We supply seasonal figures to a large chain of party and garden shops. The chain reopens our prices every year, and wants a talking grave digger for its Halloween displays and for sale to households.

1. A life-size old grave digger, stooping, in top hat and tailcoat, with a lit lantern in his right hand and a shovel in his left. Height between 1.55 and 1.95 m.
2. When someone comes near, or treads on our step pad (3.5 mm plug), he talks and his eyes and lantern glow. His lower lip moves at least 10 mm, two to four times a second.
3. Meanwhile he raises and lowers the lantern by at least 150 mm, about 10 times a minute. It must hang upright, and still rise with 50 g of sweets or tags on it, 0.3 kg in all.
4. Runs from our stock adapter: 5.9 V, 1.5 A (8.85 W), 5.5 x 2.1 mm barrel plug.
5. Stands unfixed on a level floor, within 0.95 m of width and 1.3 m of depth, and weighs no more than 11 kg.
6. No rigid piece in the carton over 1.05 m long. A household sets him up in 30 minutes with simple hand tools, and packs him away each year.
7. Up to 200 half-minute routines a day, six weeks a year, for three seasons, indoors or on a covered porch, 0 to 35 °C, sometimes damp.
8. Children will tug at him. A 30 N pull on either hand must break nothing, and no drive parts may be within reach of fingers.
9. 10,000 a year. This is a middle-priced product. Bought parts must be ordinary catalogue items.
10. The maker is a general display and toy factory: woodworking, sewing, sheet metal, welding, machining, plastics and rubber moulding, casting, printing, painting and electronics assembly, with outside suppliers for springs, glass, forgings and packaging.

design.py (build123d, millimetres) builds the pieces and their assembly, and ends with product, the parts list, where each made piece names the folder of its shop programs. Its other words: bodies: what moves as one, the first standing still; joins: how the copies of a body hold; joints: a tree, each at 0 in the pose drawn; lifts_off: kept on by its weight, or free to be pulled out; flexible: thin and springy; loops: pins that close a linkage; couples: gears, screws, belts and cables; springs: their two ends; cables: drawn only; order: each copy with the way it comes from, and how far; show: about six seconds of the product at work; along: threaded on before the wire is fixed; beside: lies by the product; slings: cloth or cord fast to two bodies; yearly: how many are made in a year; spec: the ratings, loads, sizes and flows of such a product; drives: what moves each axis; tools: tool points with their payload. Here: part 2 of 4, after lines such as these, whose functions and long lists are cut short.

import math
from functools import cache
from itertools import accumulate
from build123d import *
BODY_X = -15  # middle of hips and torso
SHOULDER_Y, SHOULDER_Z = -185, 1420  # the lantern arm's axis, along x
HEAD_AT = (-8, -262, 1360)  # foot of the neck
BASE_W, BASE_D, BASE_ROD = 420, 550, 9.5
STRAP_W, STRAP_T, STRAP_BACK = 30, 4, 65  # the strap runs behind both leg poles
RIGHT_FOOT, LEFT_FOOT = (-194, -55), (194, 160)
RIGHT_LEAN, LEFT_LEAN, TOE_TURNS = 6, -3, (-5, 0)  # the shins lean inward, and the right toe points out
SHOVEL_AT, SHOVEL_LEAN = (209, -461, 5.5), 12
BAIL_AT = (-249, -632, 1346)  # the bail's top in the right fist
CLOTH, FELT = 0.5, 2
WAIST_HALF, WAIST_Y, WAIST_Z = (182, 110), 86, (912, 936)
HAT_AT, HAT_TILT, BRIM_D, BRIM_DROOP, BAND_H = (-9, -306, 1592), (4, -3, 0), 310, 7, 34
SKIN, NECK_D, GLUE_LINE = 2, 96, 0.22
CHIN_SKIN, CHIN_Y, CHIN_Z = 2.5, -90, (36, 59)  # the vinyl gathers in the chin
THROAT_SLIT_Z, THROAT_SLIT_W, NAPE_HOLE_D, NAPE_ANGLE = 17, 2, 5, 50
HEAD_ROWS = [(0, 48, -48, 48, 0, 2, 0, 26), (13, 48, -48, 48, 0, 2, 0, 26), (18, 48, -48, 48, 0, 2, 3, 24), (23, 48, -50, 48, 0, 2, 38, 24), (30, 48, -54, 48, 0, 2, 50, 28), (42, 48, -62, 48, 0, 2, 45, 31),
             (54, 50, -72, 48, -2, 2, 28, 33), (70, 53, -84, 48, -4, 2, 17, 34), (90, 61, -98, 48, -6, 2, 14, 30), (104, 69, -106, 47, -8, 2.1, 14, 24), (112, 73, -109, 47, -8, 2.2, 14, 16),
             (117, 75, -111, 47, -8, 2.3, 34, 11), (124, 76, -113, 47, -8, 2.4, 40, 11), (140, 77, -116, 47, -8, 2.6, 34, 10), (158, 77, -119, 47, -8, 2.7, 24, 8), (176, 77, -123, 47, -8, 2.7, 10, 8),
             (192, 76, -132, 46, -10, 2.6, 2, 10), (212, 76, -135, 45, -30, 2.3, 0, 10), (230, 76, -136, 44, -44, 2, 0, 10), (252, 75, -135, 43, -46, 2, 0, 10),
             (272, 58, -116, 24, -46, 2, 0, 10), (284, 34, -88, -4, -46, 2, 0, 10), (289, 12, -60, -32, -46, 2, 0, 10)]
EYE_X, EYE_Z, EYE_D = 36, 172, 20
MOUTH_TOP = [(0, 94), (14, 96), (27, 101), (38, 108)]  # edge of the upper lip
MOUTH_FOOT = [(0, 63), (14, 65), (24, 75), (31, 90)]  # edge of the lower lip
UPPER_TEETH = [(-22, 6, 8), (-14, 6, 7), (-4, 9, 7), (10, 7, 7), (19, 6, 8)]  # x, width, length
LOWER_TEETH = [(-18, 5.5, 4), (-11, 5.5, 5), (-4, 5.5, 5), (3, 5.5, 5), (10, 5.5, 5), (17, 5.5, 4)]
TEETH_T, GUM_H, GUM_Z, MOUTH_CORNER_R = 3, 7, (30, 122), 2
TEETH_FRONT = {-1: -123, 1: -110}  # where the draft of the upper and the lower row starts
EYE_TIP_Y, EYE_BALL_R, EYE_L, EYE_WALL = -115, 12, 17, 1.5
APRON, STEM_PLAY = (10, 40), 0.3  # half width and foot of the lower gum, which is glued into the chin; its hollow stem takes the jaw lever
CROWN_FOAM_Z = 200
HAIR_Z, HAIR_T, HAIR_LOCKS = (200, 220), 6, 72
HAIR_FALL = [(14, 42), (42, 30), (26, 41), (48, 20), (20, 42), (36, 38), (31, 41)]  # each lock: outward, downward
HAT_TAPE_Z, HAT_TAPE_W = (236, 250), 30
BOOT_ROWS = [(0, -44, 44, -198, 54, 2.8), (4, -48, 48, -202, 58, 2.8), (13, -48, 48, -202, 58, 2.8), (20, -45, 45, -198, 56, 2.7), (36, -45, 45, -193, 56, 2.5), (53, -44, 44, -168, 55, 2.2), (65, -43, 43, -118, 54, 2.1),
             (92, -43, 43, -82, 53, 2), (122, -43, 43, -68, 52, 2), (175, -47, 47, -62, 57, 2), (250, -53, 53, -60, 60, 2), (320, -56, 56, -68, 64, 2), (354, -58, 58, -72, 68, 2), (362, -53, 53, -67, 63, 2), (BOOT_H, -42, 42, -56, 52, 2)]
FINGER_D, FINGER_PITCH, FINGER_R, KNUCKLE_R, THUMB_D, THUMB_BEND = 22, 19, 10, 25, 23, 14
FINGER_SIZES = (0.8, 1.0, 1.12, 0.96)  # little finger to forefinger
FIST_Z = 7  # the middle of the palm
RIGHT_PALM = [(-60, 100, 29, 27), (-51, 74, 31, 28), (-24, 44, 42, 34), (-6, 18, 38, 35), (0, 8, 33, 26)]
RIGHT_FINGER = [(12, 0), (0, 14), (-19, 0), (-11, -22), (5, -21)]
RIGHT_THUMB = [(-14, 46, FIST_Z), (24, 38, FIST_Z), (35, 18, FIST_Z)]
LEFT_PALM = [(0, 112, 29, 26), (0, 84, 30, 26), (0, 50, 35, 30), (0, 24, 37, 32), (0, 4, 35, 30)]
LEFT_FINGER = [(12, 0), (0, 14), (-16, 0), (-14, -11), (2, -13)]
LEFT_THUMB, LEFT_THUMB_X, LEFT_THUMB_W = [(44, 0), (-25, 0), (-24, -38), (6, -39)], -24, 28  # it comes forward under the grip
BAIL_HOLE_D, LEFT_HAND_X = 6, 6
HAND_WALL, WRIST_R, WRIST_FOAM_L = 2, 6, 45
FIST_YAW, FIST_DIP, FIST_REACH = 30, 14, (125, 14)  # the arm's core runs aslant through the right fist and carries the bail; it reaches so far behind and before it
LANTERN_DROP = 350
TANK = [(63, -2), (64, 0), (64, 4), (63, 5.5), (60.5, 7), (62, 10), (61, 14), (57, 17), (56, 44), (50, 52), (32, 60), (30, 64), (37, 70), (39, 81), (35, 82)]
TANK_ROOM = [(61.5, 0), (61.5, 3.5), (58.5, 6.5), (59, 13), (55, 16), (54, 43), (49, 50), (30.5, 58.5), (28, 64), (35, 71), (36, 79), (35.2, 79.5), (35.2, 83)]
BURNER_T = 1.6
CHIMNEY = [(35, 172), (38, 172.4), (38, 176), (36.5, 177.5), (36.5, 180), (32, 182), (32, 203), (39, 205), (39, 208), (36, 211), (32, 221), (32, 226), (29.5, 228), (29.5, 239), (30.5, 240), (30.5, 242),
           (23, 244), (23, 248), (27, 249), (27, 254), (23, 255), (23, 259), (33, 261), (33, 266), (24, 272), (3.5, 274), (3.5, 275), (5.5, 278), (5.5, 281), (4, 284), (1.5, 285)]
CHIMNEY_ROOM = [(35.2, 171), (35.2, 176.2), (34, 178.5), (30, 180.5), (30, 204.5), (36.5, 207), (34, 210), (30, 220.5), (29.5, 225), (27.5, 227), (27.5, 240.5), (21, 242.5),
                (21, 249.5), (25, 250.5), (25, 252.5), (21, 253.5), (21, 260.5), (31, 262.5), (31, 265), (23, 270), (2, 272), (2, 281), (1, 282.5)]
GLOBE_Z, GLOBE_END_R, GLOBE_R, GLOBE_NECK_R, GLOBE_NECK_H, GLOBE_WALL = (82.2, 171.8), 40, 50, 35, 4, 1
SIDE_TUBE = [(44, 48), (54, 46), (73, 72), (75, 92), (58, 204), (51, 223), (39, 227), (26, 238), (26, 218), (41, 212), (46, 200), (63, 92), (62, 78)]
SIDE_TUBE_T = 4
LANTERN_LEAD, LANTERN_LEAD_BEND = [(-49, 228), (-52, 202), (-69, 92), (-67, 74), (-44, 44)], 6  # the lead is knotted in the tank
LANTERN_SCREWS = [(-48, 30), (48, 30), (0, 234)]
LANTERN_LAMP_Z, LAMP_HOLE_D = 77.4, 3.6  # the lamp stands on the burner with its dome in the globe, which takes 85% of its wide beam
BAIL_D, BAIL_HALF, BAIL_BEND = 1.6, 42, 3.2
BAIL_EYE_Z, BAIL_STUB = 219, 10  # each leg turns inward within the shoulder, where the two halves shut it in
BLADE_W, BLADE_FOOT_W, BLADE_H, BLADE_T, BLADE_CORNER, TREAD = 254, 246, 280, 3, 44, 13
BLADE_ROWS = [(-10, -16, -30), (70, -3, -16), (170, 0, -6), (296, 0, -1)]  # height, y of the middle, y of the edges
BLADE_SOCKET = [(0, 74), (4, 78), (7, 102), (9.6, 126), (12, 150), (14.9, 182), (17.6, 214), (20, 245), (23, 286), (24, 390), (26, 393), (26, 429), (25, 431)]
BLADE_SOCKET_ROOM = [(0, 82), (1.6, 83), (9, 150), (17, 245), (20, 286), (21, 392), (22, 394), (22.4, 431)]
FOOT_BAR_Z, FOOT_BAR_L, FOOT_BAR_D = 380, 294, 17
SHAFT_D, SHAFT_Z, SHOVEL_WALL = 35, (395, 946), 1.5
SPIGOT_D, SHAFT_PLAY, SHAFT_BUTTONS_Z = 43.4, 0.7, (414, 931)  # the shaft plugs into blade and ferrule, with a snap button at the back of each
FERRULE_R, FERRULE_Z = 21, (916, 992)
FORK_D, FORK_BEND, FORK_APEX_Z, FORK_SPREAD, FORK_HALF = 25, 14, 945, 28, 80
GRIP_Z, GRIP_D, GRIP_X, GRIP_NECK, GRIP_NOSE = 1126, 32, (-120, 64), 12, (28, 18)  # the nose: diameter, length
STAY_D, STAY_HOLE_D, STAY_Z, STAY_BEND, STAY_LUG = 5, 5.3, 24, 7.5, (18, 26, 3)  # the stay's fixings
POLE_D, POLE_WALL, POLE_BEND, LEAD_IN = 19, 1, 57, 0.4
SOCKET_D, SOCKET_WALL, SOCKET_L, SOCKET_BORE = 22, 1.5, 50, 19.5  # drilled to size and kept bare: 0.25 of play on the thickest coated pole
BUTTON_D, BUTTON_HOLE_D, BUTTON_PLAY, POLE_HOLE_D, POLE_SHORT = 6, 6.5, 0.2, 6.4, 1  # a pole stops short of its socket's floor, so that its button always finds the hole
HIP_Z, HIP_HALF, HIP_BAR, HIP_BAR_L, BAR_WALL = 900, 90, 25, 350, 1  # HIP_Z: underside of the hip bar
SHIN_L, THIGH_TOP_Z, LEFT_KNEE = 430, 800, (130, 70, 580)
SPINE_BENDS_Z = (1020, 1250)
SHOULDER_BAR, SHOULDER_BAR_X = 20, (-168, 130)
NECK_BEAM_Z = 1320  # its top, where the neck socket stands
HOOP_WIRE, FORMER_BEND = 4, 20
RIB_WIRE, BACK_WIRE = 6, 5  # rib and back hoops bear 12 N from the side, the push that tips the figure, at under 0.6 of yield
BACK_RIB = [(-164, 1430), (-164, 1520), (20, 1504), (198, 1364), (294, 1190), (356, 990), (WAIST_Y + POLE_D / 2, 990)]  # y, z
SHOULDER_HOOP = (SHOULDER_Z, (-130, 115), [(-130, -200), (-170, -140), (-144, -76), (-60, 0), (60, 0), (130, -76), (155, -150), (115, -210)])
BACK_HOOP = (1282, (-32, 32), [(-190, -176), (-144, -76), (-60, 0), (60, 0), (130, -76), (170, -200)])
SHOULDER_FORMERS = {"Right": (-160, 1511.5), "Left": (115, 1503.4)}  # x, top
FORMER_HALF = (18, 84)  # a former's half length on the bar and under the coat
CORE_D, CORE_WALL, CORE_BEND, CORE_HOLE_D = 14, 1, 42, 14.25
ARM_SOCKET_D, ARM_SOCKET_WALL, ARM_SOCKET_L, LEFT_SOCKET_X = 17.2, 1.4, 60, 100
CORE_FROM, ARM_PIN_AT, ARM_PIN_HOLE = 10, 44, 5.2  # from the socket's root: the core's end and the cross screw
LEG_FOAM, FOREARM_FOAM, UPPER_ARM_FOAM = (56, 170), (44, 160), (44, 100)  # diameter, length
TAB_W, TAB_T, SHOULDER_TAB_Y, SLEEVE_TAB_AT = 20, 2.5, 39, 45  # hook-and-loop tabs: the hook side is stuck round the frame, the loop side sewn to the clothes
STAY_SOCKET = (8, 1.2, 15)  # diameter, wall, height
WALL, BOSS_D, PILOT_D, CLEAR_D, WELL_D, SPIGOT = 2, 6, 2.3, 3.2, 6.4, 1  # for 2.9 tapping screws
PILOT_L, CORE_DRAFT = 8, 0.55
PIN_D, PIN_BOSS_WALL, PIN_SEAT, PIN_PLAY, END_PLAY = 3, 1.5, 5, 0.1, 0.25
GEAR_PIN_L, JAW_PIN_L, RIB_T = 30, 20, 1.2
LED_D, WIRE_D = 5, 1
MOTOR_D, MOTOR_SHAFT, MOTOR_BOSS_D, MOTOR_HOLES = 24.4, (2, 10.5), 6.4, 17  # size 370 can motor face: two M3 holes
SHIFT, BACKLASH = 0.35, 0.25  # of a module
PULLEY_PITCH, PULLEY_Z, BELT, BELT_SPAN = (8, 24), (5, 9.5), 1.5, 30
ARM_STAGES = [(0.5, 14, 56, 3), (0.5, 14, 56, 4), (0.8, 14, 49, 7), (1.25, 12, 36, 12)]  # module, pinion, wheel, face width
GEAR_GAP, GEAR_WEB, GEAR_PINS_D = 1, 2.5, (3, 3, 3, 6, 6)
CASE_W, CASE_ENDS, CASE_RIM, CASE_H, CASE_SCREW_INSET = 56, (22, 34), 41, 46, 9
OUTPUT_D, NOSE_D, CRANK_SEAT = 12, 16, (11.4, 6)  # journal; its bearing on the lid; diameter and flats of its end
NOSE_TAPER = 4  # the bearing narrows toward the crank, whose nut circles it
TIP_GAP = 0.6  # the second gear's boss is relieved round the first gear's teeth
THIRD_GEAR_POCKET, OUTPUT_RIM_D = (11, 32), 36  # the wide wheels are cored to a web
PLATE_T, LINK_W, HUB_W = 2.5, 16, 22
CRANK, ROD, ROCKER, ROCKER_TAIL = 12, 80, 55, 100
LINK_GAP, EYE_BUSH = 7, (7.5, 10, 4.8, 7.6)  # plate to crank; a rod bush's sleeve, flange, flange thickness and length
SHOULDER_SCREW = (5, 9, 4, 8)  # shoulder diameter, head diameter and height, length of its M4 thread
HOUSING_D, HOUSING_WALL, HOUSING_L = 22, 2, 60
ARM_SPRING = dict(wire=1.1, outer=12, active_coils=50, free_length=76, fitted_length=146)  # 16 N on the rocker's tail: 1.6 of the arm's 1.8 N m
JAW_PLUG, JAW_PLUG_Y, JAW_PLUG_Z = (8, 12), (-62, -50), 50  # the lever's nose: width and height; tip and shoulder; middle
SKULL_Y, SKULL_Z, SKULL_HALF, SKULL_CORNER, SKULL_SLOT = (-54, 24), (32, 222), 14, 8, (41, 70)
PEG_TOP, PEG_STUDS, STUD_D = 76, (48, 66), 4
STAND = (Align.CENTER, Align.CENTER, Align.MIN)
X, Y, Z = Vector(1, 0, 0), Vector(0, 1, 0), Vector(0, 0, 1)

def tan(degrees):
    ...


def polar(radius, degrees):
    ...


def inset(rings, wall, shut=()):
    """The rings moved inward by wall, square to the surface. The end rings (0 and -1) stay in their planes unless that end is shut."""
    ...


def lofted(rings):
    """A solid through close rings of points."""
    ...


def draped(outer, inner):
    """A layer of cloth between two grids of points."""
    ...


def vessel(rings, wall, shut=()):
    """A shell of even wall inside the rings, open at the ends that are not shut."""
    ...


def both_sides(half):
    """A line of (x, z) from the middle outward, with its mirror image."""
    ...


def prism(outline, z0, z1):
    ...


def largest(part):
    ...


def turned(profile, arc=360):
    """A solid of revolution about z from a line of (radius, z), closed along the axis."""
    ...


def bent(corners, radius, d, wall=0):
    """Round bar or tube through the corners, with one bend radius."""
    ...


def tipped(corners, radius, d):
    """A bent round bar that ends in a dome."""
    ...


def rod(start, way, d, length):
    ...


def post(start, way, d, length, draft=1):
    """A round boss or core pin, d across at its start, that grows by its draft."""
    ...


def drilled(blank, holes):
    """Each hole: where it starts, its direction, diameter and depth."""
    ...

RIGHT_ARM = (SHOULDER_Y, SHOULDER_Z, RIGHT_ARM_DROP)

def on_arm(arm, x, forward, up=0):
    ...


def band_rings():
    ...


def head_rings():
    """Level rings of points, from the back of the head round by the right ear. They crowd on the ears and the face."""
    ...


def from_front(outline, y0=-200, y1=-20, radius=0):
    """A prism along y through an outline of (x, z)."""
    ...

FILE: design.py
def face_block(depth, z0, z1):
    """What lies more than depth behind the face, between two heights."""
    rings = inset(head_rings(), depth) if depth else head_rings()
    arcs = [ring[26:85] for ring, outer in zip(rings, head_rings()) if z0 <= outer[0].Z <= z1]
    for end in (0, -1):
        arcs[end] = [Vector(p.X, p.Y, arcs[end][0].Z) for p in arcs[end]]
    return Solid.make_loft([Wire([Edge.make_spline(arc, parameters=list(range(len(arc)))), Edge.make_line(arc[-1], arc[0])]) for arc in arcs], ruled=True)


MOUTH_CUT = [*both_sides(MOUTH_TOP), *both_sides(MOUTH_FOOT)[::-1]]


def skin_wall(point):
    return CHIN_SKIN if point.Y < CHIN_Y and CHIN_Z[0] < point.Z < CHIN_Z[1] else SKIN


THROAT_SLIT_END = polar((NECK_D - SKIN) / 2, NAPE_ANGLE)[0]
NAPE_HOLES = [(Z * THROAT_SLIT_Z + out * NECK_D / 2, -out, NAPE_HOLE_D, 3 * SKIN) for out in (Vector(polar(1, 90 + side * NAPE_ANGLE)) for side in (-1, 1))]


def throat_slit():
    with BuildPart() as slit:
        with Locations((0, THROAT_SLIT_END, THROAT_SLIT_Z)):
            Box(2 * NECK_D, NECK_D, THROAT_SLIT_W, align=(Align.CENTER, Align.MAX, Align.CENTER))
    return slit.part


def make_head_skin():
    """One skin of soft vinyl, Shore A 40: the cheeks give and the throat's slit opens as the chin is lifted."""
    openings = [from_front(MOUTH_CUT, radius=MOUTH_CORNER_R), throat_slit(), *(rod(*hole) for hole in NAPE_HOLES), *(rod((x, -80, EYE_Z), -Y, EYE_D, 60) for x in (-EYE_X, EYE_X))]
    with BuildPart() as skin:
        add(vessel(head_rings(), skin_wall, shut=(-1,)))
        add(openings, mode=Mode.SUBTRACT)
    return skin.part


def make_crown_foam():
    """Poured into the upturned head, it keys the skin to the skull."""
    rings = inset([ring for ring in head_rings() if ring[0].Z > CROWN_FOAM_Z], SKIN, shut=(-1,))
    halves = [Plane.YZ * tub(SKULL, 0, side * SKULL_HALF) for side in (-1, 1)]
    with BuildPart() as foam:
        add(lofted(rings))
        add(halves, mode=Mode.SUBTRACT)
    return foam.part


def teeth_outline(lip, teeth, way):
    """A gum behind the lip, with teeth that point up (way 1) or down (-1)."""
    line = both_sides(lip[:3])
    with BuildSketch() as row:
        add(Face(Wire.make_polygon([*((x, z - way) for x, z in line), *((x, z - way * GUM_H) for x, z in line[::-1])][::-way])))
        if way > 0:
            with Locations((0, APRON[1])):
                Rectangle(2 * APRON[0], lip[0][1] - APRON[1] - 3, align=(Align.CENTER, Align.MIN))
        for x, width, length in teeth:
            (x0, z0), (x1, z1) = next(pair for pair in zip(line, line[1:]) if x <= pair[1][0])
            with Locations((x, z0 + (z1 - z0) * (x - x0) / (x1 - x0) + way * (length - 6) / 2)):
                RectangleRounded(width, length + 6, 2)
    return row.sketch


def teeth_blank(lip, teeth, way):
    """The row's outline, drawn out with draft from the front of the face."""
    outline = teeth_outline(lip, teeth, way).faces()[0].mirror(Plane.YZ)
    with BuildPart() as blank:
        with BuildSketch(Plane((0, TEETH_FRONT[way], 0), x_dir=-X, z_dir=Y)):
            add(outline)
        extrude(amount=34, taper=0.6)
    return blank.part


@cache
def behind_skin(way):
    return face_block(CHIN_SKIN + 0.7 * GLUE_LINE if way > 0 else SKIN + GLUE_LINE, *GUM_Z)


def teeth_row(lip, teeth, way):
    blank, behind = teeth_blank(lip, teeth, way), behind_skin(way)
    with BuildPart() as row:
        add(blank)
        add(behind, mode=Mode.INTERSECT)
        add(Pos(0, TEETH_T, 0) * behind, mode=Mode.SUBTRACT)
    return row.part


def make_upper_teeth():
    return teeth_row(MOUTH_TOP, UPPER_TEETH, -1)


def jaw_stem():
    behind = behind_skin(1)
    with BuildPart() as stem:
        for wall, taper, mode in ((0.8 * WALL, -CORE_DRAFT, Mode.ADD), (0, CORE_DRAFT, Mode.SUBTRACT)):
            with BuildSketch(Plane.XZ.offset(-JAW_PLUG_Y[1])):
                with Locations((0, JAW_PLUG_Z)):
                    Rectangle(*(size + STEM_PLAY + 2 * wall for size in JAW_PLUG))
            extrude(amount=60, taper=taper, mode=mode)
        add(Pos(0, TEETH_T - 0.5, 0) * behind, mode=Mode.INTERSECT)
    return stem.part


def make_lower_teeth():
    row, stem = teeth_row(MOUTH_FOOT, LOWER_TEETH, 1), jaw_stem()
    with BuildPart() as teeth:
        add(row)
        add(stem)
    return teeth.part


def eyeball(wall):
    radius, ball = EYE_D / 2 - 0.03 - wall, EYE_BALL_R - wall
    shoulder = EYE_L - EYE_BALL_R + math.sqrt(ball ** 2 - (radius - 0.12) ** 2)
    with BuildPart() as body:
        with BuildSketch(Plane.XZ):
            with BuildLine():
                Polyline((0, EYE_L - wall), (0, 0), (radius, 0), (radius - 0.12, shoulder))
                RadiusArc((radius - 0.12, shoulder), (0, EYE_L - wall), -ball)
            make_face()
        revolve()
    return body.part


def make_eye():
    outer, room = eyeball(0), eyeball(EYE_WALL)
    with BuildPart() as eye:
        add(outer)
        add(room, mode=Mode.SUBTRACT)
        add(post((0, 0, 0), Z, LED_D + 2.2, EYE_L - EYE_WALL, 0.6))  # holder for the lamp
        add(post((0, 0, 0), Z, LED_D + 0.2, EYE_L - EYE_WALL - 0.3, -0.6), mode=Mode.SUBTRACT)
    return eye.part


def make_hair():
    scalp = [ring for ring in head_rings() if HAIR_Z[0] <= ring[0].Z <= HAIR_Z[1]]
    layers = [[ring[-24:] + ring[:25] for ring in rings[::2]] for rings in (inset(scalp, -HAIR_T), scalp)]
    roots, locks = Edge.make_spline(layers[0][2]), []
    for k in range(HAIR_LOCKS):
        place = (k + 1) / (HAIR_LOCKS + 1)
        along, out = roots % place, (roots % place).cross(Z)
        stand, hang = HAIR_FALL[k % len(HAIR_FALL)]
        tip = out * stand + along * 7 * math.sin(2 * k) + Y * 8 - Z * hang
        locks.append(Plane(roots @ place + out * 1.5 - Z * (k % 3), x_dir=tip.cross(out), z_dir=tip) * Pos(-6, 3, 0) * Rot(90, 0, 0) * Solid.make_wedge(12, tip.length, 6, 5.4, 2.5, 6.6, 3.5))
    with BuildPart() as hair:
        add(draped(*layers))
        add(locks)
    return largest(hair.part)


def make_hat_tape():
    with BuildPart() as tape:
        with Locations((0, HEAD_ROWS[-4][2], HAT_TAPE_Z[0])):
            Box(HAT_TAPE_W, 30, HAT_TAPE_Z[1] - HAT_TAPE_Z[0], align=STAND)
        add(Pos(HEAD_AT).inverse() * ON_HAT * lofted(inset(band_rings(), FELT)), mode=Mode.INTERSECT)
        add(lofted([ring for ring in head_rings() if HAT_TAPE_Z[0] - 10 < ring[0].Z < HAT_TAPE_Z[1] + 10]), mode=Mode.SUBTRACT)
    return tape.part


ON_HAT = Pos(HAT_AT) * Rot(*HAT_TILT)


# ================================================================ hands
def palm_body(palm, wall=0.0):
    with BuildPart() as body:
        for k, (x, y, half_width, half_height) in enumerate(palm):
            slant = math.dist(palm[k - 1][:2], palm[k + 1][:2]) / (palm[k - 1][1] - palm[k + 1][1]) if k in (1, 2) else 1  # of the wrist
            with BuildSketch(Plane((x, y - 0.8 * wall * (k == 0), FIST_Z), x_dir=-Z, z_dir=-Y)):
                Ellipse(half_height - wall, half_width - wall * slant)
        loft()
        fillet(body.faces().filter_by(GeomType.PLANE).sort_by(Axis.Y)[-1].edges(), WRIST_R - wall)
    return body.part


def curled(joints, x, size, reach, width, radius=0):
    """A finger curled shut: a plate that reaches so far beyond its joints, with rounded edges."""
    with BuildPart() as finger:
        with BuildSketch(Plane.YZ.offset(x)):
            Polygon(*((y * size, FIST_Z + z * size) for y, z in joints), align=None)
            offset(amount=reach)
        extrude(amount=width / 2, both=True)
        if radius:
            fillet(finger.faces().filter_by(Axis.X).edges(), radius)
    return finger.part


def fist(palm, joints, thumb, side, wall):
    """A gloved fist closed about the x axis, or the room that a wall leaves in it; side is where its thumb lies."""
    places = [(side * (k - 1.5) * FINGER_PITCH, size) for k, size in enumerate(FINGER_SIZES)]
    parts = [curled(joints, *place, KNUCKLE_R - wall, FINGER_D - 2 * wall, FINGER_R - wall) for place in places]
    if wall:  # the room runs on under the creases between the fingers
        crease = FINGER_R - math.sqrt(FINGER_R ** 2 - (FINGER_R - (FINGER_D - FINGER_PITCH) / 2) ** 2)
        parts += [curled(joints, (x0 + x1) / 2, (a + b) / 2, KNUCKLE_R - crease - 0.8 * wall, FINGER_PITCH / 2) for (x0, a), (x1, b) in zip(places, places[1:])]
    parts += [palm_body(palm, wall), thumb]
    with BuildPart() as hand:
        add(parts)
    return hand.part


def right_fist(wall=0.0):
    return fist(RIGHT_PALM, RIGHT_FINGER, tipped(RIGHT_THUMB, THUMB_BEND, THUMB_D - 2 * wall), 1, wall)


def left_fist(wall=0.0):
    return fist(LEFT_PALM, LEFT_FINGER, curled(LEFT_THUMB, LEFT_THUMB_X, 1, THUMB_D / 2 - wall, LEFT_THUMB_W - 2 * wall, FINGER_R - wall), -1, wall)


def wrist_way(core):
    """The way in which an arm's core enters its hand."""
    return (Vector(core[-1]) - Vector(core[-2])).normalized()


def wrist_hole(core, hand_at, palm):
    tip, way = Vector(core[-1]) - Vector(hand_at), wrist_way(core)
    return tip + way * ((palm[0][1] - tip.Y) / way.Y - 6), way, CORE_HOLE_D, 20


def right_hand_holes():
    return [*(((side * 45, 0, 0), -side * X, BAIL_HOLE_D, 24) for side in (-1, 1)), wrist_hole(RIGHT_CORE, BAIL_AT, RIGHT_PALM)]


def left_hand_holes():
    return [((-60, 0, 0), X, GRIP_D, 120), wrist_hole(LEFT_CORE, LEFT_HAND_AT, LEFT_PALM)]


def hollow_hand(body, holes):
    outer, room = body(), body(HAND_WALL)
    with BuildPart() as hand:
        add(outer)
        add(room, mode=Mode.SUBTRACT)
    return largest(drilled(hand.part, holes))


def make_right_hand():
    return hollow_hand(right_fist, right_hand_holes())


def make_left_hand():
    return hollow_hand(left_fist, left_hand_holes())


def make_wrist_foam():
    """Poured into the right wrist, it beds the hand on the arm's core."""
    room, (start, way, _, _) = palm_body(RIGHT_PALM, HAND_WALL), right_hand_holes()[-1]
    with BuildPart() as foam:
        add(room)
        split(bisect_by=Plane.XZ.offset(WRIST_FOAM_L - RIGHT_PALM[0][1]), keep=Keep.BOTTOM)
        add(rod(start, way, CORE_D, 2 * WRIST_FOAM_L), mode=Mode.SUBTRACT)
    return foam.part


# ================================================================ lantern
def tank_floor(wall):
    """The outer or inner face of the tank's floor, drafted away from the parting."""
    return Plane((0, 0, wall - 1), z_dir=(0, *polar(1, 90.8)))


def lantern_rooms(side):
    """Tank, chimney, the bed of the bail's hooked ends, and the groove in one side tube that hides the lamp's lead."""
    groove = bent([(side * x, 0, z) for x, z in LANTERN_LEAD], LANTERN_LEAD_BEND, 2 * WIRE_D + 0.4)
    beds = [bent([(way * x, 0, z) for x, z in ((BAIL_HALF - BAIL_STUB - 0.5, BAIL_EYE_Z), (BAIL_HALF, BAIL_EYE_Z), (BAIL_HALF, BAIL_EYE_Z + 10))], BAIL_BEND, BAIL_D + 0.3) for way in (-1, 1)]
    inside = turned(TANK_ROOM)
    with BuildPart() as tank:
        add(inside)
        split(bisect_by=tank_floor(WALL))
        with BuildSketch(Plane.XZ.offset(1)):  # the burner's deck
            with Locations((0, LANTERN_LAMP_Z - 0.05 - BURNER_T / 2)):
                Rectangle(80, BURNER_T)
        extrude(amount=-40, taper=-0.6, mode=Mode.SUBTRACT)
        add(rod((0, 0, LANTERN_LAMP_Z + 1), -Z, LAMP_HOLE_D, 5))
    return [tank.part, turned(CHIMNEY_ROOM), groove, *beds]


def lantern_half(boss_d, side):
    """The half on +y, with plain screw bosses."""
    bodies, rooms = [turned(TANK, 180), turned(CHIMNEY, 180)], lantern_rooms(side)
    with BuildPart() as room:
        add(rooms[:2])
        add([post((x, 0, z), Y, boss_d, 40) for x, z in LANTERN_SCREWS], mode=Mode.SUBTRACT)
    with BuildPart() as half:
        with BuildSketch(Plane.XZ):
            Polygon(*SIDE_TUBE, align=None)
        extrude(amount=-SIDE_TUBE_T, taper=25)
        mirror(about=Plane.YZ)
        add(bodies)
        split(bisect_by=tank_floor(0))
        add(room.part, mode=Mode.SUBTRACT)
        add(rooms[2:], mode=Mode.SUBTRACT)
    return half.part


def make_lantern_front():
    shell = lantern_half(BOSS_D, -1)
    with BuildPart() as half:
        add(shell)
        add([post((x, 0, z), Y, PILOT_D + 0.1, 21, -CORE_DRAFT) for x, z in LANTERN_SCREWS], mode=Mode.SUBTRACT)
    return half.part


def make_lantern_back():
    shell = lantern_half(WELL_D + 3, 1)
    with BuildPart() as half:
        add(shell)
        add([post((x, WALL, z), Y, WELL_D, 50) for x, z in LANTERN_SCREWS], mode=Mode.SUBTRACT)
        add([rod((x, 0, z), Y, CLEAR_D, WALL) for x, z in LANTERN_SCREWS], mode=Mode.SUBTRACT)
    return half.part


def globe_body(wall=0.0, past=0.0):
    (z0, z1), neck = GLOBE_Z, GLOBE_NECK_R - wall
    with BuildPart() as body:
        with BuildSketch(Plane.XZ):
            with BuildLine():
                belly = ThreePointArc((GLOBE_END_R - wall * 0.6, z0 + 1 + wall), (GLOBE_R - wall, (z0 + z1) / 2), (GLOBE_END_R - wall * 0.6, z1 - 1 - wall))
                edge = 0.3 + 0.6 * wall
                Polyline(belly @ 1, (neck + edge, z1 - wall), (neck, z1 - wall + edge), (neck, z1 + GLOBE_NECK_H + past), (0, z1 + GLOBE_NECK_H + past), (0, z0 - GLOBE_NECK_H - past), (neck, z0 - GLOBE_NECK_H - past), (neck, z0 + wall - edge), (neck + edge, z0 + wall), belly @ 0)
            make_face()
        revolve()
    return body.part


def make_globe():
    outer, room = globe_body(), globe_body(GLOBE_WALL, 1)
    with BuildPart() as globe:
        add(outer)
        add(room, mode=Mode.SUBTRACT)
    return globe.part


# ================================================================ shovel
ON_SHOVEL = Pos(SHOVEL_AT) * Rot(SHOVEL_LEAN, 0, 0)
LEFT_HAND_AT = (ON_SHOVEL * Pos(LEFT_HAND_X, 0, GRIP_Z)).position
STAY_EYE = Vector(0, BLADE_ROWS[0][1] + STAY_LUG[1] - 7, 5)
PLUMB = Vector(0, *polar(1, 90 - SHOVEL_LEAN))  # upward, as the shovel sees it


def dish(front, back, half=BLADE_W / 2 + 10):
    """The layer between two distances behind the middle of the dished blade."""
    with BuildPart() as layer:
        for z, middle, edge in BLADE_ROWS:
            with BuildSketch(Plane.XY.offset(z)):
                with BuildLine():
                    arcs = [ThreePointArc((-half, edge + y), (0, middle + y), (half, edge + y)) for y in (front, back)]
                    for end in (0, 1):
                        Line(arcs[0] @ end, arcs[1] @ end)
                make_face()
        loft()
    return layer.part


def foot_bar_core(side):
    return post((side, 0, FOOT_BAR_Z), side * X, FOOT_BAR_D - 7, FOOT_BAR_L / 2, 0.6)


def blade_moulding():
    sheet, socket, room = dish(-BLADE_T / 2, BLADE_T / 2), turned(BLADE_SOCKET), turned(BLADE_SOCKET_ROOM)
    with BuildPart() as blade:
        with BuildSketch(Plane.XZ) as outline:
            Polygon((-BLADE_FOOT_W / 2, 0), (BLADE_FOOT_W / 2, 0), (BLADE_W / 2, BLADE_H), (-BLADE_W / 2, BLADE_H), align=None)
            fillet(outline.vertices().group_by(Axis.Y)[0], BLADE_CORNER)
        extrude(amount=50, both=True)
        add(sheet, mode=Mode.INTERSECT)
        with BuildSketch(Plane.XZ.offset(1)):
            with Locations((0, BLADE_H - 2.5)):
                Rectangle(BLADE_W - 2, 4)
        extrude(amount=TREAD, taper=3)
        with BuildSketch(Plane.XZ.offset(-BLADE_ROWS[0][1] - 3)):
            with Locations((0, STAY_EYE.Z)):
                Rectangle(STAY_LUG[0], STAY_LUG[2])
        extrude(amount=-STAY_LUG[1], taper=0.6)
        add(Rot(0, 0, 90) * socket)
        with Locations((0, 0, FOOT_BAR_Z)):
            Cylinder(FOOT_BAR_D / 2, FOOT_BAR_L, rotation=(0, 90, 0))
        add([room, foot_bar_core(1), foot_bar_core(-1)], mode=Mode.SUBTRACT)  # the foot bar's ends are cored open
    return blade.part


SHOVEL_HOLES = {"blade": [(STAY_EYE + PLUMB * 4, -PLUMB, STAY_HOLE_D, 10), ((0, BLADE_SOCKET[-2][0], SHAFT_BUTTONS_Z[0] - BUTTON_PLAY), -Y, BUTTON_HOLE_D, 9)],
                "shaft": [((0, 0, SHAFT_Z[0]), Z, SHAFT_D, 16), *(((0, d / 2, z), -Y, POLE_HOLE_D, 7) for d, z in zip((SPIGOT_D, SHAFT_D), SHAFT_BUTTONS_Z))],
                "grip": [((0, GRIP_D / 2, LEFT_HAND_X), -Y, CORE_HOLE_D, 12)]}


def make_shovel_blade():
    return drilled(blade_moulding(), SHOVEL_HOLES["blade"])


def shaft_body(wall=0.0, past=0.0):
    foot, mouth, spigot = SHAFT_Z[0], BLADE_SOCKET_ROOM[-1][1], SPIGOT_D / 2
    return turned([(spigot - 3 - wall / 2, foot + wall), (spigot - wall, foot + 3 + wall / 2), (spigot - wall, mouth - wall / 2), (SHAFT_D / 2 - wall, mouth + 4 - wall / 2), (SHAFT_D / 2 - wall, SHAFT_Z[1] + past)])


def make_shovel_shaft():
    outer, room = shaft_body(), shaft_body(SHOVEL_WALL, 1)
    with BuildPart() as shaft:
        add(outer)
        add(room, mode=Mode.SUBTRACT)
    return drilled(shaft.part, SHOVEL_HOLES["shaft"])


def fork_body(wall=0.0, past=0.0):
    rise = GRIP_Z - FORK_APEX_Z + past
    return tipped([(-rise * tan(FORK_SPREAD), 0, FORK_APEX_Z + rise), (0, 0, FORK_APEX_Z), (FORK_HALF, 0, FORK_APEX_Z + FORK_HALF / tan(FORK_SPREAD)), (FORK_HALF, 0, GRIP_Z), (GRIP_X[1] - GRIP_NECK - 4, 0, GRIP_Z)], FORK_BEND, FORK_D - 2 * wall)


def fork_half(keep):
    outer, room = fork_body(), fork_body(WALL, 1)
    with BuildPart() as half:
        add(outer)
        add(room, mode=Mode.SUBTRACT)
        add(rod((GRIP_X[0] - 10, 0, GRIP_Z), X, GRIP_D, 80), mode=Mode.SUBTRACT)  # saddle for the grip
        split(bisect_by=Plane.XZ, keep=keep)
    return largest(half.part)


def make_fork_front():
    return fork_half(Keep.TOP)


def make_fork_back():
    return fork_half(Keep.BOTTOM)


def grip_body(wall=0.0, past=0.0):
    (tip, end), radius, neck = GRIP_X, GRIP_D / 2 - 0.03 - wall, FORK_D / 2 + 0.2 + SHOVEL_WALL - wall
    nose, step = GRIP_NOSE[0] / 2, tip + GRIP_NOSE[1]
    dome = [(r, tip + nose + z) for r, z in (polar(nose - wall, angle) for angle in range(-75, 1, 15))]
    return turned([(0, tip + wall), *dome, (nose - wall, step - 2 + wall / 2), (radius, step + wall / 2), (radius, end - GRIP_NECK - 3 - wall / 3), (neck, end - GRIP_NECK - wall / 3), (neck, end + past)])


def make_handle_grip():
    """The arm's core plugs into its back, within the fist."""
    outer, room = grip_body(), grip_body(SHOVEL_WALL, 1)
    with BuildPart() as grip:
        add(outer)
        add(room, mode=Mode.SUBTRACT)
    return drilled(grip.part, SHOVEL_HOLES["grip"])


def ferrule_body(radius, past=0.0):
    return tipped([(0, 0, FERRULE_Z[0] - past), (0, 0, FERRULE_Z[1])], 0, 2 * radius)


def ferrule_half():
    outer, room = ferrule_body(FERRULE_R), ferrule_body((SHAFT_D + SHAFT_PLAY) / 2, 1)
    with BuildPart() as half:
        add(outer)
        add(room, mode=Mode.SUBTRACT)
        for side in (-1, 1):
            add(rod((0, 0, FORK_APEX_Z), (side * tan(FORK_SPREAD), 0, 1), FORK_D + 0.1, 100), mode=Mode.SUBTRACT)
        split(bisect_by=Plane.XZ, keep=Keep.BOTTOM)
        split(bisect_by=Plane((0, 0, FERRULE_Z[0] + 0.1), z_dir=(0, *polar(1, 91))))
    return largest(half.part)


def make_ferrule_front():
    return ferrule_half()


def make_ferrule_back():
    shell = ferrule_half()
    with BuildPart() as half:
        add(shell)
        add(post((0, FERRULE_R, SHAFT_BUTTONS_Z[1] + BUTTON_PLAY), -Y, BUTTON_HOLE_D, 5), mode=Mode.SUBTRACT)
    return half.part


# ================================================================ frame
BAR_Y = SHOULDER_Y + (HOUSING_D + SHOULDER_BAR) / 2
BAR_TOP = SHOULDER_Z + SHOULDER_BAR / 2
LEFT_SOCKET_Y = BAR_Y - (SHOULDER_BAR + ARM_SOCKET_D) / 2
PLATE_X = SHOULDER_BAR_X[0] - PLATE_T  # outer face of the motor plate
LINK_X = PLATE_X - LINK_GAP  # inner face of crank and rocker
RIGHT_SOCKET_X = LINK_X - PLATE_T
RIGHT_PIN_X, LEFT_PIN_X = RIGHT_SOCKET_X - ARM_PIN_AT, LEFT_SOCKET_X + ARM_PIN_AT
FEET = [Pos(*foot, STRAP_T) * Rot(0, lean, 0) for foot, lean in ((RIGHT_FOOT, RIGHT_LEAN), (LEFT_FOOT, LEFT_LEAN))]
STRAP_ANGLE = math.degrees(math.atan2(LEFT_FOOT[1] - RIGHT_FOOT[1], LEFT_FOOT[0] - RIGHT_FOOT[0]))
STRAP_L, STRAP_SKEW = (BASE_W - BASE_ROD) / polar(1, STRAP_ANGLE)[0], STRAP_W / 2 * tan(STRAP_ANGLE)
STRAP_Y = (RIGHT_FOOT[1] + LEFT_FOOT[1]) / 2 + STRAP_BACK
FOOT_PLATES = [(x, STRAP_Y + x * tan(STRAP_ANGLE) - STRAP_W / polar(2, STRAP_ANGLE)[0]) for x in (side * (BASE_W - BASE_ROD - STRAP_W) / 2 for side in (-1, 1))]
STAY_FOOT = (BASE_W / 2 - 14, -(BASE_D + BASE_ROD + STAY_SOCKET[0]) / 2)
HOOP_HALF_Y, HOOP_Z = WAIST_HALF[1] - CLOTH - TAB_T - HOOP_WIRE / 2, HIP_Z + HIP_BAR + HOOP_WIRE / 2
PEG_Z = NECK_BEAM_Z + POLE_SHORT
NECK_BEAM_L = BAR_Y - HEAD_AT[1] + HIP_BAR / 2
UNDER_BAIL, INTO_FIST = Vector(BAIL_AT) - Z * (CORE_D + BAIL_D + 0.04) / polar(2, FIST_DIP)[0], Vector(tan(FIST_YAW), -1, -tan(FIST_DIP))
RIGHT_CORE = [*(on_arm(RIGHT_ARM, *p) for p in ((RIGHT_SOCKET_X - CORE_FROM, 0), (-275, 0), (-404, 104))), UNDER_BAIL - INTO_FIST * FIST_REACH[0], UNDER_BAIL + INTO_FIST * FIST_REACH[1]]
LEFT_CORE = [(LEFT_SOCKET_X + CORE_FROM, LEFT_SOCKET_Y, SHOULDER_Z), (216, LEFT_SOCKET_Y, SHOULDER_Z), (236, -365, 1205), LEFT_HAND_AT + Y * 135, LEFT_HAND_AT - Y * 12]
SPINE = [(BODY_X, WAIST_Y, HIP_Z + HIP_BAR + POLE_SHORT), (BODY_X, WAIST_Y, SPINE_BENDS_Z[0]), (BODY_X, BAR_Y, SPINE_BENDS_Z[1]), (BODY_X, BAR_Y, BAR_TOP - SHOULDER_BAR)]


def leg_corners(foot, lean, side, *knee):
    hip = (BODY_X + side * HIP_HALF, WAIST_Y)
    return [*((foot * Pos(0, 0, z)).position for z in (POLE_D / 2 * tan(abs(lean)) + POLE_SHORT, SHIN_L)), *knee, (*hip, THIGH_TOP_Z), (*hip, HIP_Z - POLE_SHORT)]


def closed(corners):
    """A loop through the corners that starts and ends in the middle of its last side."""
    first, last = Vector(corners[0]), Vector(corners[-1])
    middle, gap = (first + last) / 2, (first - last).normalized() * 0.05
    return [middle + gap, *corners, middle - gap]


def hoop_corners():
    half_x, half_y = (half / polar(1, 15)[0] for half in (HIP_BAR_L / 2 - 4, HOOP_HALF_Y))
    return closed([(polar(half_x, a)[0], polar(half_y, a)[1], 0) for a in range(45, 405, 30)])


def across_rib(z, ends, corners):
    """A level hoop from the plane of the shoulder bar round the inside of the back rib."""
    (y0, z0), (y1, z1) = next((a, b) for a, b in zip(BACK_RIB[1:], BACK_RIB[2:]) if b[1] < z)
    rib = y0 + (y1 - y0) * (z - z0) / (z1 - z0) - (RIB_WIRE + BACK_WIRE) / 2 * math.hypot(y1 - y0, z1 - z0) / (z0 - z1)
    return [(x, y, z) for x, y in ((ends[0], BAR_Y), *((x, rib + y) for x, y in corners), (ends[1], BAR_Y))]


def shoulder_hoop_corners():
    first, *middle, last = across_rib(*SHOULDER_HOOP)
    return [Vector(first) + Y * SHOULDER_BAR / 2, *middle, Vector(last) + Y * SHOULDER_BAR / 2]


def back_hoop_corners():
    return [(-POLE_D / 2, BAR_Y, BACK_HOOP[0]), *across_rib(*BACK_HOOP), (POLE_D / 2, BAR_Y, BACK_HOOP[0])]


def former_corners(top):
    foot, head = FORMER_HALF
    return closed([(0, y, z) for y, z in ((-foot, 0), (-head, top - BAR_TOP), (head, top - BAR_TOP), (foot, 0))])


def stay_corners():
    eye = (ON_SHOVEL * Pos(STAY_EYE)).position
    return [(*STAY_FOOT, 0), (*STAY_FOOT, STAY_Z), (eye.X, eye.Y, STAY_Z), (eye.X, eye.Y, 0)]


def bail_corners():
    half = [(BAIL_HALF - BAIL_STUB, BAIL_EYE_Z - LANTERN_DROP), (BAIL_HALF, BAIL_EYE_Z - LANTERN_DROP), (BAIL_HALF, 0)]
    return [(x, 0, z) for x, z in half] + [(-x, 0, z) for x, z in half[::-1]]


# Bent bars: corners, bend radius, diameter, wall
BENT = {"Floor ring": (closed([(x * BASE_W / 2, y * BASE_D / 2, 0) for x, y in ((1, 1), (1, -1), (-1, -1), (-1, 1))]), 1.5 * BASE_ROD, BASE_ROD, 0),
        "Shovel stay": (stay_corners(), STAY_BEND, STAY_D, 0),
        "Right leg pole": (leg_corners(FEET[0], RIGHT_LEAN, -1), POLE_BEND, POLE_D, POLE_WALL),
        "Left leg pole": (leg_corners(FEET[1], LEFT_LEAN, 1, LEFT_KNEE), POLE_BEND, POLE_D, POLE_WALL),
        "Spine": (SPINE, POLE_BEND, POLE_D, POLE_WALL),
        "Hip hoop": (hoop_corners(), 3 * FORMER_BEND, HOOP_WIRE, 0),
        "Back rib": ([(0, y, z) for y, z in BACK_RIB], FORMER_BEND, RIB_WIRE, 0),
        "Shoulder hoop": (shoulder_hoop_corners(), 2 * FORMER_BEND, BACK_WIRE, 0),
        "Back hoop": (back_hoop_corners(), 2 * FORMER_BEND, BACK_WIRE, 0),
        **{f"{side} shoulder former": (former_corners(top), 2 * HOOP_WIRE, HOOP_WIRE, 0) for side, (_, top) in SHOULDER_FORMERS.items()},
        "Right arm core": (RIGHT_CORE, CORE_BEND, CORE_D, CORE_WALL),
        "Left arm core": (LEFT_CORE, CORE_BEND, CORE_D, CORE_WALL),
        "Bail": (bail_corners(), BAIL_BEND, BAIL_D, 0)}
# Sawn tubes along z: diameter, wall, length, slant of the foot
TUBES = {"Right foot socket": (SOCKET_D, SOCKET_WALL, SOCKET_L, RIGHT_LEAN), "Left foot socket": (SOCKET_D, SOCKET_WALL, SOCKET_L, LEFT_LEAN), "Pole socket": (SOCKET_D, SOCKET_WALL, SOCKET_L, 0),
         "Stay socket": (*STAY_SOCKET, 0), "Bush housing": (HOUSING_D, HOUSING_WALL, HOUSING_L, 0), "Arm socket": (ARM_SOCKET_D, ARM_SOCKET_WALL, ARM_SOCKET_L, 0),
         "Neck peg": (POLE_D, POLE_WALL, HEAD_AT[2] + PEG_TOP - PEG_Z, 0),
         **{name: (d, (d - bore) / 2, length, 0) for name, (d, length), bore in (("Leg foam", LEG_FOAM, POLE_D + 0.1), ("Forearm foam", FOREARM_FOAM, CORE_D + 0.1), ("Upper arm foam", UPPER_ARM_FOAM, CORE_D + 0.1))}}

# Square tubes along z: side, length
BARS = {"Hip bar": (HIP_BAR, HIP_BAR_L), "Shoulder bar": (SHOULDER_BAR, SHOULDER_BAR_X[1] - SHOULDER_BAR_X[0]), "Neck beam": (HIP_BAR, NECK_BEAM_L)}


def straight(corners, k, length=0):
    """The middle of a bent bar's k-th straight, less half of length, with z along it."""
    a, b = Vector(corners[k]), Vector(corners[k + 1])
    return Plane((a + b) / 2 - (b - a).normalized() * length / 2, z_dir=b - a)


BOX_OUT = straight(SPINE, 1).z_dir.cross(X)
ON_BOX = Plane(straight(SPINE, 1).origin + BOX_OUT * (POLE_D / 2 + PLATE_T), x_dir=-straight(SPINE, 1).z_dir, z_dir=BOX_OUT).location
# The floor of each socket. Its snap button points along y and bears on the edge of the hole
SOCKETS = [*FEET, *(Pos(BODY_X + side * HIP_HALF, WAIST_Y, HIP_Z) * Rot(0, 180, 0) for side in (-1, 1)), Pos(BODY_X, WAIST_Y, HIP_Z + HIP_BAR), Pos(*HEAD_AT[:2], NECK_BEAM_Z)]
BUTTON_Z = SOCKET_L / 2 - BUTTON_PLAY
BUTTONS = [place * Pos(0, 0, BUTTON_Z) for place in SOCKETS]


def button_hole(place, d):
    return (place * Pos(0, d / 2, 0)).position, -Y, POLE_HOLE_D if d == POLE_D else BUTTON_HOLE_D, 7


def cross_hole(centre, way, across, d=ARM_PIN_HOLE):
    return Vector(centre) - way * across / 2, way, d, across + d / 2 + 1


HOLES = {**{name: [button_hole(Pos(0, 0, SOCKET_L / 2), SOCKET_D), ((0, 0, SOCKET_L), -Z, SOCKET_BORE, SOCKET_L + 9)] for name in ("Right foot socket", "Left foot socket", "Pole socket")},
         "Right leg pole": [button_hole(BUTTONS[k], POLE_D) for k in (0, 2)], "Left leg pole": [button_hole(BUTTONS[k], POLE_D) for k in (1, 3)],
         "Spine": [button_hole(BUTTONS[4], POLE_D)],
         "Neck peg": [button_hole(Pos(0, 0, BUTTON_Z - POLE_SHORT), POLE_D), *(cross_hole((0, 0, HEAD_AT[2] + z - PEG_Z), X, POLE_D, STUD_D + 0.2) for z in PEG_STUDS)],
         "Neck beam": [cross_hole((0, 0, 0), Y, HIP_BAR, POLE_D)],
         "Arm socket": [cross_hole((0, 0, ARM_PIN_AT), X, ARM_SOCKET_D)],
         "Right arm core": [cross_hole((RIGHT_PIN_X, SHOULDER_Y, SHOULDER_Z), Z, CORE_D)], "Left arm core": [cross_hole((LEFT_PIN_X, LEFT_SOCKET_Y, SHOULDER_Z), Z, CORE_D)]}


def bent_bar(name):
    return drilled(bent(*BENT[name]), HOLES.get(name, []))


def sawn_tube(name):
    d, wall, length, slant = TUBES[name]
    with BuildPart() as tube:
        with BuildSketch(Plane.XY.offset(length)):
            Circle(d / 2)
            Circle(d / 2 - wall, mode=Mode.SUBTRACT)
        extrude(amount=-length - d)
        split(bisect_by=Plane.XY.rotated((0, -slant, 0)))
    return drilled(tube.part, HOLES.get(name, []))


def square_tube(name):
    side, length = BARS[name]
    with BuildPart() as bar:
        with BuildSketch():
            RectangleRounded(side, side, 1.5 * BAR_WALL)
            RectangleRounded(side - 2 * BAR_WALL, side - 2 * BAR_WALL, 0.5 * BAR_WALL, mode=Mode.SUBTRACT)
        extrude(amount=length)
    return drilled(bar.part, HOLES.get(name, []))


def make_floor_ring():
    """A rectangle of rod, butt welded at the back."""
    return bent_bar("Floor ring")


def make_shovel_stay():
    """A staple that drops into the base and the blade's lug."""
    return bent_bar("Shovel stay")


def make_right_leg_pole():
    return bent_bar("Right leg pole")


def make_left_leg_pole():
    return bent_bar("Left leg pole")


def make_spine():
    """Cranked forward for the stoop."""
    return bent_bar("Spine")


def make_hip_hoop():
    """Spreads the waistband."""
    return bent_bar("Hip hoop")


def make_back_rib():
    """Holds the coat out to the hump."""
    return bent_bar("Back rib")


def make_shoulder_hoop():
    """Both ends butt on the shoulder bar."""
    return bent_bar("Shoulder hoop")


def make_back_hoop():
    """Both ends butt on the spine."""
    return bent_bar("Back hoop")


def make_right_shoulder_former():
    return bent_bar("Right shoulder former")


def make_left_shoulder_former():
    return bent_bar("Left shoulder former")


def make_right_arm_core():
    """Plugs into the socket on the rocker."""
    return bent_bar("Right arm core")


def make_left_arm_core():
    """Plugs into the socket on the shoulder bar."""
    return bent_bar("Left arm core")


def make_bail():
    """The lantern's wire handle."""
    return bent_bar("Bail")


def make_right_foot_socket():
    return sawn_tube("Right foot socket")


def make_left_foot_socket():
    return sawn_tube("Left foot socket")


def make_pole_socket():
    """Takes a pole and its snap button, at the hips, the waist and the neck."""
    return sawn_tube("Pole socket")


def make_stay_socket():
    return sawn_tube("Stay socket")


def make_bush_housing():
    return sawn_tube("Bush housing")


def make_arm_socket():
    return sawn_tube("Arm socket")


def make_neck_peg():
    """The studs of both skull halves enter its cross holes."""
    return sawn_tube("Neck peg")


def make_leg_foam():
    return sawn_tube("Leg foam")


def make_forearm_foam():
    return sawn_tube("Forearm foam")


def make_upper_arm_foam():
    return sawn_tube("Upper arm foam")


def make_hip_bar():
    return square_tube("Hip bar")


def make_shoulder_bar():
    return square_tube("Shoulder bar")


def make_neck_beam():
    """Coped to the spine."""
    return square_tube("Neck beam")


def make_floor_strap():
    return prism([(x * STRAP_L / 2 + y * STRAP_SKEW, y * STRAP_W / 2) for x, y in ((-1, -1), (1, -1), (1, 1), (-1, 1))], -STRAP_T / 2, STRAP_T / 2)


def boot_place(foot):
    """The sole rests on the floor ring, or with its inner edge on the strap."""
    ring = foot.inverse() * Pos(math.copysign(BASE_W / 2, foot.position.X), 0, BASE_ROD / 2)
    return foot * Pos(0, 0, max(ring.position.Z + BASE_ROD / 2, BOOT_ROWS[0][2] * tan(abs(foot.orientation.Y))))


# ================================================================ moulded cases and gears
def tub(outline, rim, floor, wall=0.0):
    """A case half's drafted body from its rim to its floor, or the room that a wall leaves in it. outline: x0, x1, y0, y1, corner."""
    x0, x1, y0, y1, corner = outline
    depth = abs(floor - rim) - wall
    with BuildPart() as body:
        for z, less in ((rim, wall), (rim + math.copysign(depth, floor - rim), wall + depth * tan(1.5))):
            with BuildSketch(Plane.XY.offset(z)):
                with Locations(((x0 + x1) / 2, (y0 + y1) / 2)):
                    RectangleRounded(x1 - x0 - 2 * less, y1 - y0 - 2 * less, corner - less)
        loft(ruled=True)
    return body.part


def case_half(outline, rim, floor, screws, pins=(), pilots=(), wells=True):
    """A tray (floor under its rim) with screw bosses, or a lid with the wells that sit on them. pins: x, y, a boss's end, the floor of its seat and the pin's diameter. pilots: x, y and end of further screw bosses."""
    outer, room = tub(outline, rim, floor), tub(outline, rim, floor, WALL)
    way, inner = Z * math.copysign(1, floor - rim), floor - math.copysign(WALL, floor - rim)
    pilots = [*pilots, *((x, y, rim + SPIGOT) for x, y in screws if floor < rim)]
    seat_draft = -CORE_DRAFT if floor > rim else 0  # a pin is pushed into the tray and shut in by the lid
    play = lambda depth: PIN_PLAY + 2 * depth * tan(CORE_DRAFT) if seat_draft else -0.04
    bosses = [(x, y, z, d + 2 * PIN_BOSS_WALL, d + play(abs(end - z)), abs(end - z), seat_draft, 2 * d / 3) for x, y, z, end, d in pins] + [(*p, BOSS_D, PILOT_D + 0.1, PILOT_L, -CORE_DRAFT, CLEAR_D + 0.1) for p in pilots]
    with BuildPart() as half:
        add(outer)
        add(room, mode=Mode.SUBTRACT)
        for x, y, z, d, bore, depth, draft, core in bosses:
            add(post((x, y, z), way, d, abs(inner - z), CORE_DRAFT))
            add(post((x, y, z), way, bore, min(abs(inner - z), depth), draft), mode=Mode.SUBTRACT)
            if abs(inner - z) > depth + 1:  # a tall boss is cored from outside
                add(post(Vector(x, y, z) + way * depth, way, core, abs(floor - z), CORE_DRAFT), mode=Mode.SUBTRACT)
        for x, y in screws if floor > rim else ():
            add(post((x, y, rim), Z, WELL_D + 2.8, inner - rim))
            add([post((x, y, rim + SPIGOT), -Z, BOSS_D + 0.4, SPIGOT, 3), post((x, y, rim), Z, CLEAR_D + 0.1, floor - rim, -CORE_DRAFT)], mode=Mode.SUBTRACT)
            if wells:
                add(post((x, y, rim + SPIGOT + WALL), Z, WELL_D, floor - rim), mode=Mode.SUBTRACT)
    return half.part


def pin_room(gear_foot, floor, ceiling, length):
    """The two floors between which a gear pin lies, in a case with these outer faces."""
    foot = min(max(floor + WALL, gear_foot - END_PLAY - PIN_SEAT), ceiling - WALL - length - 2 * END_PLAY)
    return foot, foot + length + 2 * END_PLAY


def motor_holes(x, y, floor):
    return [rod((x, y, floor), Z, MOTOR_BOSS_D + 0.1, WALL), *(rod((x, y + side * MOTOR_HOLES / 2, floor), Z, CLEAR_D, WALL) for side in (-1, 1))]


def toothed(module, teeth, z0, z1, phase=0.0, draft=0):
    """Involute teeth of 20 degrees, the first at the angle phase. Pinions are shifted out and wheels in."""
    shift, pitch = SHIFT if teeth < 20 else -SHIFT, module * teeth / 2
    base, root, tip = polar(pitch, 20)[0], pitch + module * (shift - 1.25), pitch + module * (shift + (0.9 if teeth < 20 else 1))
    involute = lambda r: math.degrees(math.tan(a := math.acos(base / r)) - a)
    half = lambda r: math.degrees((math.pi / 2 + 2 * shift * tan(20) - BACKLASH / 2) / teeth) + involute(pitch) - involute(max(r, base))
    low = max(base, root)
    with BuildPart() as gear:
        with BuildSketch(Plane.XY.offset(z0)):
            edges, corners = [], []
            for k in range(teeth):
                at = lambda r, side: polar(r, phase + 360 * k / teeth + side * half(r))
                for side in (-1, 1):
                    edges.append(Edge.make_three_point_arc(*(at(r, side) for r in (low, (low + tip) / 2, tip))))
                    if low > root:
                        edges.append(Edge.make_line(at(root, side), at(low, side)))
                    corners.append(at(root, side))
                edges.append(Edge.make_line(at(tip, -1), at(tip, 1)))
            corners = [*corners[1:], corners[0]]
            add(Face(Wire(edges + [Edge.make_line(a, b) for a, b in zip(corners[::2], corners[1::2])])))
        extrude(amount=z1 - z0, dir=Z, taper=draft)
    return gear.part


def on_pin(*bodies, d=PIN_D, draft=CORE_DRAFT):
    """Wheels moulded as one, with a running fit on a gear pin."""
    with BuildPart() as gear:
        for body in bodies:
            add(body)
        add(post((0, 0, gear.part.bounding_box().min.Z - 1), Z, d + PIN_PLAY, GEAR_PIN_L, draft), mode=Mode.SUBTRACT)
    return gear.part


def ring(bore, d, length):
    with BuildPart() as piece:
        with BuildSketch():
            Circle(d / 2)
            Circle(bore / 2, mode=Mode.SUBTRACT)
        extrude(amount=length)
    return piece.part


def sleeve(profile, bore, draft=0):
    body = turned(profile)
    with BuildPart() as piece:
        add(body)
        add(post((0, 0, profile[0][1]), Z, bore, 30, draft), mode=Mode.SUBTRACT)
    return piece.part


# ================================================================ lantern arm drive
AXLES_X = list(accumulate([BELT_SPAN, *(module * (pinion + wheel) / 2 for module, pinion, wheel, _ in ARM_STAGES)]))  # from the motor to the crank
LEVELS = list(accumulate([PULLEY_Z[1], *(GEAR_GAP + width for *_, width in ARM_STAGES)]))  # top of the pulley, then of each wheel
GEAR_ENDS = list(zip([PULLEY_Z[0], *(z + GEAR_GAP for z in LEVELS[:-1])], [z + GEAR_GAP / 2 for z in (*LEVELS[1:], LEVELS[-1])]))
GEAR_PINS = [pin_room(foot, 0, CASE_H, GEAR_PIN_L) for foot, _ in GEAR_ENDS]
GEAR_CASE = (-CASE_ENDS[0], AXLES_X[-1] + CASE_ENDS[1], -CASE_W / 2, CASE_W / 2, 8)
CASE_SCREWS = [(x, side * (CASE_W / 2 - CASE_SCREW_INSET)) for x in (GEAR_CASE[0] + CASE_SCREW_INSET, GEAR_CASE[1] - CASE_SCREW_INSET) for side in (-1, 1)]
CRANK_AT = (-ROD, ROCKER + CRANK)  # as (up, back) from the shoulder axis
ARM_HOOK = (ARM_SPRING["wire"] + SHOULDER_SCREW[0]) / 2 + 0.08  # from the spring's end to the middle of the screw in its eye
SPRING_POST = (2 * ARM_HOOK - ARM_SPRING["fitted_length"], ROCKER_TAIL)
CRANK_Z = CASE_H + PLATE_T + LINK_GAP


def on_shoulder(x, up=0, back=0):
    """A place by the right shoulder, with its x up, its y to the back and its z outward."""
    return Plane((x, SHOULDER_Y + back, SHOULDER_Z + up), x_dir=Z, z_dir=-X).location


ON_CASE = on_shoulder(SHOULDER_BAR_X[0] + CASE_H, CRANK_AT[0] - AXLES_X[-1], CRANK_AT[1])


def first_gear_room():
    """The ring in which the first gear's teeth run."""
    module, _, teeth, width = ARM_STAGES[0]
    foot, d, height = (AXLES_X[1], 0, LEVELS[0]), module * (teeth + 2 - 2 * SHIFT) + 2 * TIP_GAP, width + 2 * GEAR_GAP
    return post(foot, Z, d, height, CORE_DRAFT) - rod(foot, Z, d / 2, height)


def make_gear_case():
    tray = case_half(GEAR_CASE, CASE_RIM, 0, CASE_SCREWS, [(x, 0, z - END_PLAY, end, d) for x, (z, _), (end, _), d in zip(AXLES_X, GEAR_ENDS, GEAR_PINS, GEAR_PINS_D)])
    with BuildPart() as case:
        add(tray)
        for x, (top, _), d in list(zip(AXLES_X, GEAR_ENDS, GEAR_PINS_D))[2:]:  # ribs lead the tooth forces from the tall bosses to the walls
            with BuildSketch(Plane.XY.offset(top - 1)):
                with Locations((x, 0)):
                    Rectangle(RIB_T, CASE_W - 2 * WALL)
                    Rectangle(RIB_T, d + PIN_BOSS_WALL, mode=Mode.SUBTRACT)
            extrude(amount=WALL + 1 - top, taper=-CORE_DRAFT)
        add(first_gear_room(), mode=Mode.SUBTRACT)
        add(motor_holes(0, 0, 0), mode=Mode.SUBTRACT)
    return case.part


def make_gear_case_lid():
    shell = case_half(GEAR_CASE, CASE_RIM, CASE_H, CASE_SCREWS, [(x, 0, z + END_PLAY, end, d) for x, (_, z), (_, end), d in zip(AXLES_X[:-1], GEAR_ENDS, GEAR_PINS, GEAR_PINS_D)], wells=False)
    seat, nose = GEAR_ENDS[-1][1] + END_PLAY, CRANK_Z - 1
    with BuildPart() as lid:
        add(shell)
        add(post((AXLES_X[-1], 0, seat), Z, NOSE_D, CASE_H - WALL - seat))
        add(post((AXLES_X[-1], 0, CASE_H), Z, NOSE_D, nose - CASE_H, -NOSE_TAPER))  # the crank's bearing reaches through the motor plate
        add(post((AXLES_X[-1], 0, nose), -Z, OUTPUT_D, nose - seat, CORE_DRAFT), mode=Mode.SUBTRACT)
    return lid.part


def pulley_profile(pitch):
    (z0, z1), root, middle = PULLEY_Z, (pitch - BELT) / 2, sum(PULLEY_Z) / 2
    rim = root + BELT + 0.3
    return [(rim, z0), (rim, middle - 1.3), (root, middle - BELT / 2), (root, middle + BELT / 2), (rim, middle + 1.3), (rim, z1)]


def make_motor_pulley():
    return sleeve(pulley_profile(PULLEY_PITCH[0]), MOTOR_SHAFT[0] - 0.05)


def stage_pinion(k):
    module, teeth, _, _ = ARM_STAGES[k]
    return toothed(module, teeth, LEVELS[k], GEAR_ENDS[k][1], draft=CORE_DRAFT if k > 1 else 0)


def stage_wheel(k, draft=0):
    module, _, teeth, width = ARM_STAGES[k]
    return toothed(module, teeth, LEVELS[k + 1] - width, LEVELS[k + 1], 180 + 180 / teeth, draft)


def make_pulley_gear():
    with BuildPart() as hollow:  # cored from the pinion's side to an even wall
        add(post((0, 0, PULLEY_Z[0] + WALL), Z, PULLEY_PITCH[1] - 6, 3))
        add(post((0, 0, PULLEY_Z[1]), -Z, 9, 3), mode=Mode.SUBTRACT)
    return on_pin(turned(pulley_profile(PULLEY_PITCH[1])) - hollow.part, stage_pinion(0))


def make_first_gear():
    return on_pin(stage_wheel(0), stage_pinion(1))


def make_second_gear():
    return on_pin(stage_wheel(1), stage_pinion(2))


def make_third_gear():
    (hub, rim), floor = THIRD_GEAR_POCKET, LEVELS[3] - GEAR_WEB
    with BuildPart() as hollow:
        add(post((0, 0, floor), -Z, rim, floor))
        add(post((0, 0, floor), -Z, hub, floor, -1), mode=Mode.SUBTRACT)
    return on_pin(stage_wheel(2) - hollow.part, stage_pinion(3), d=GEAR_PINS_D[3])
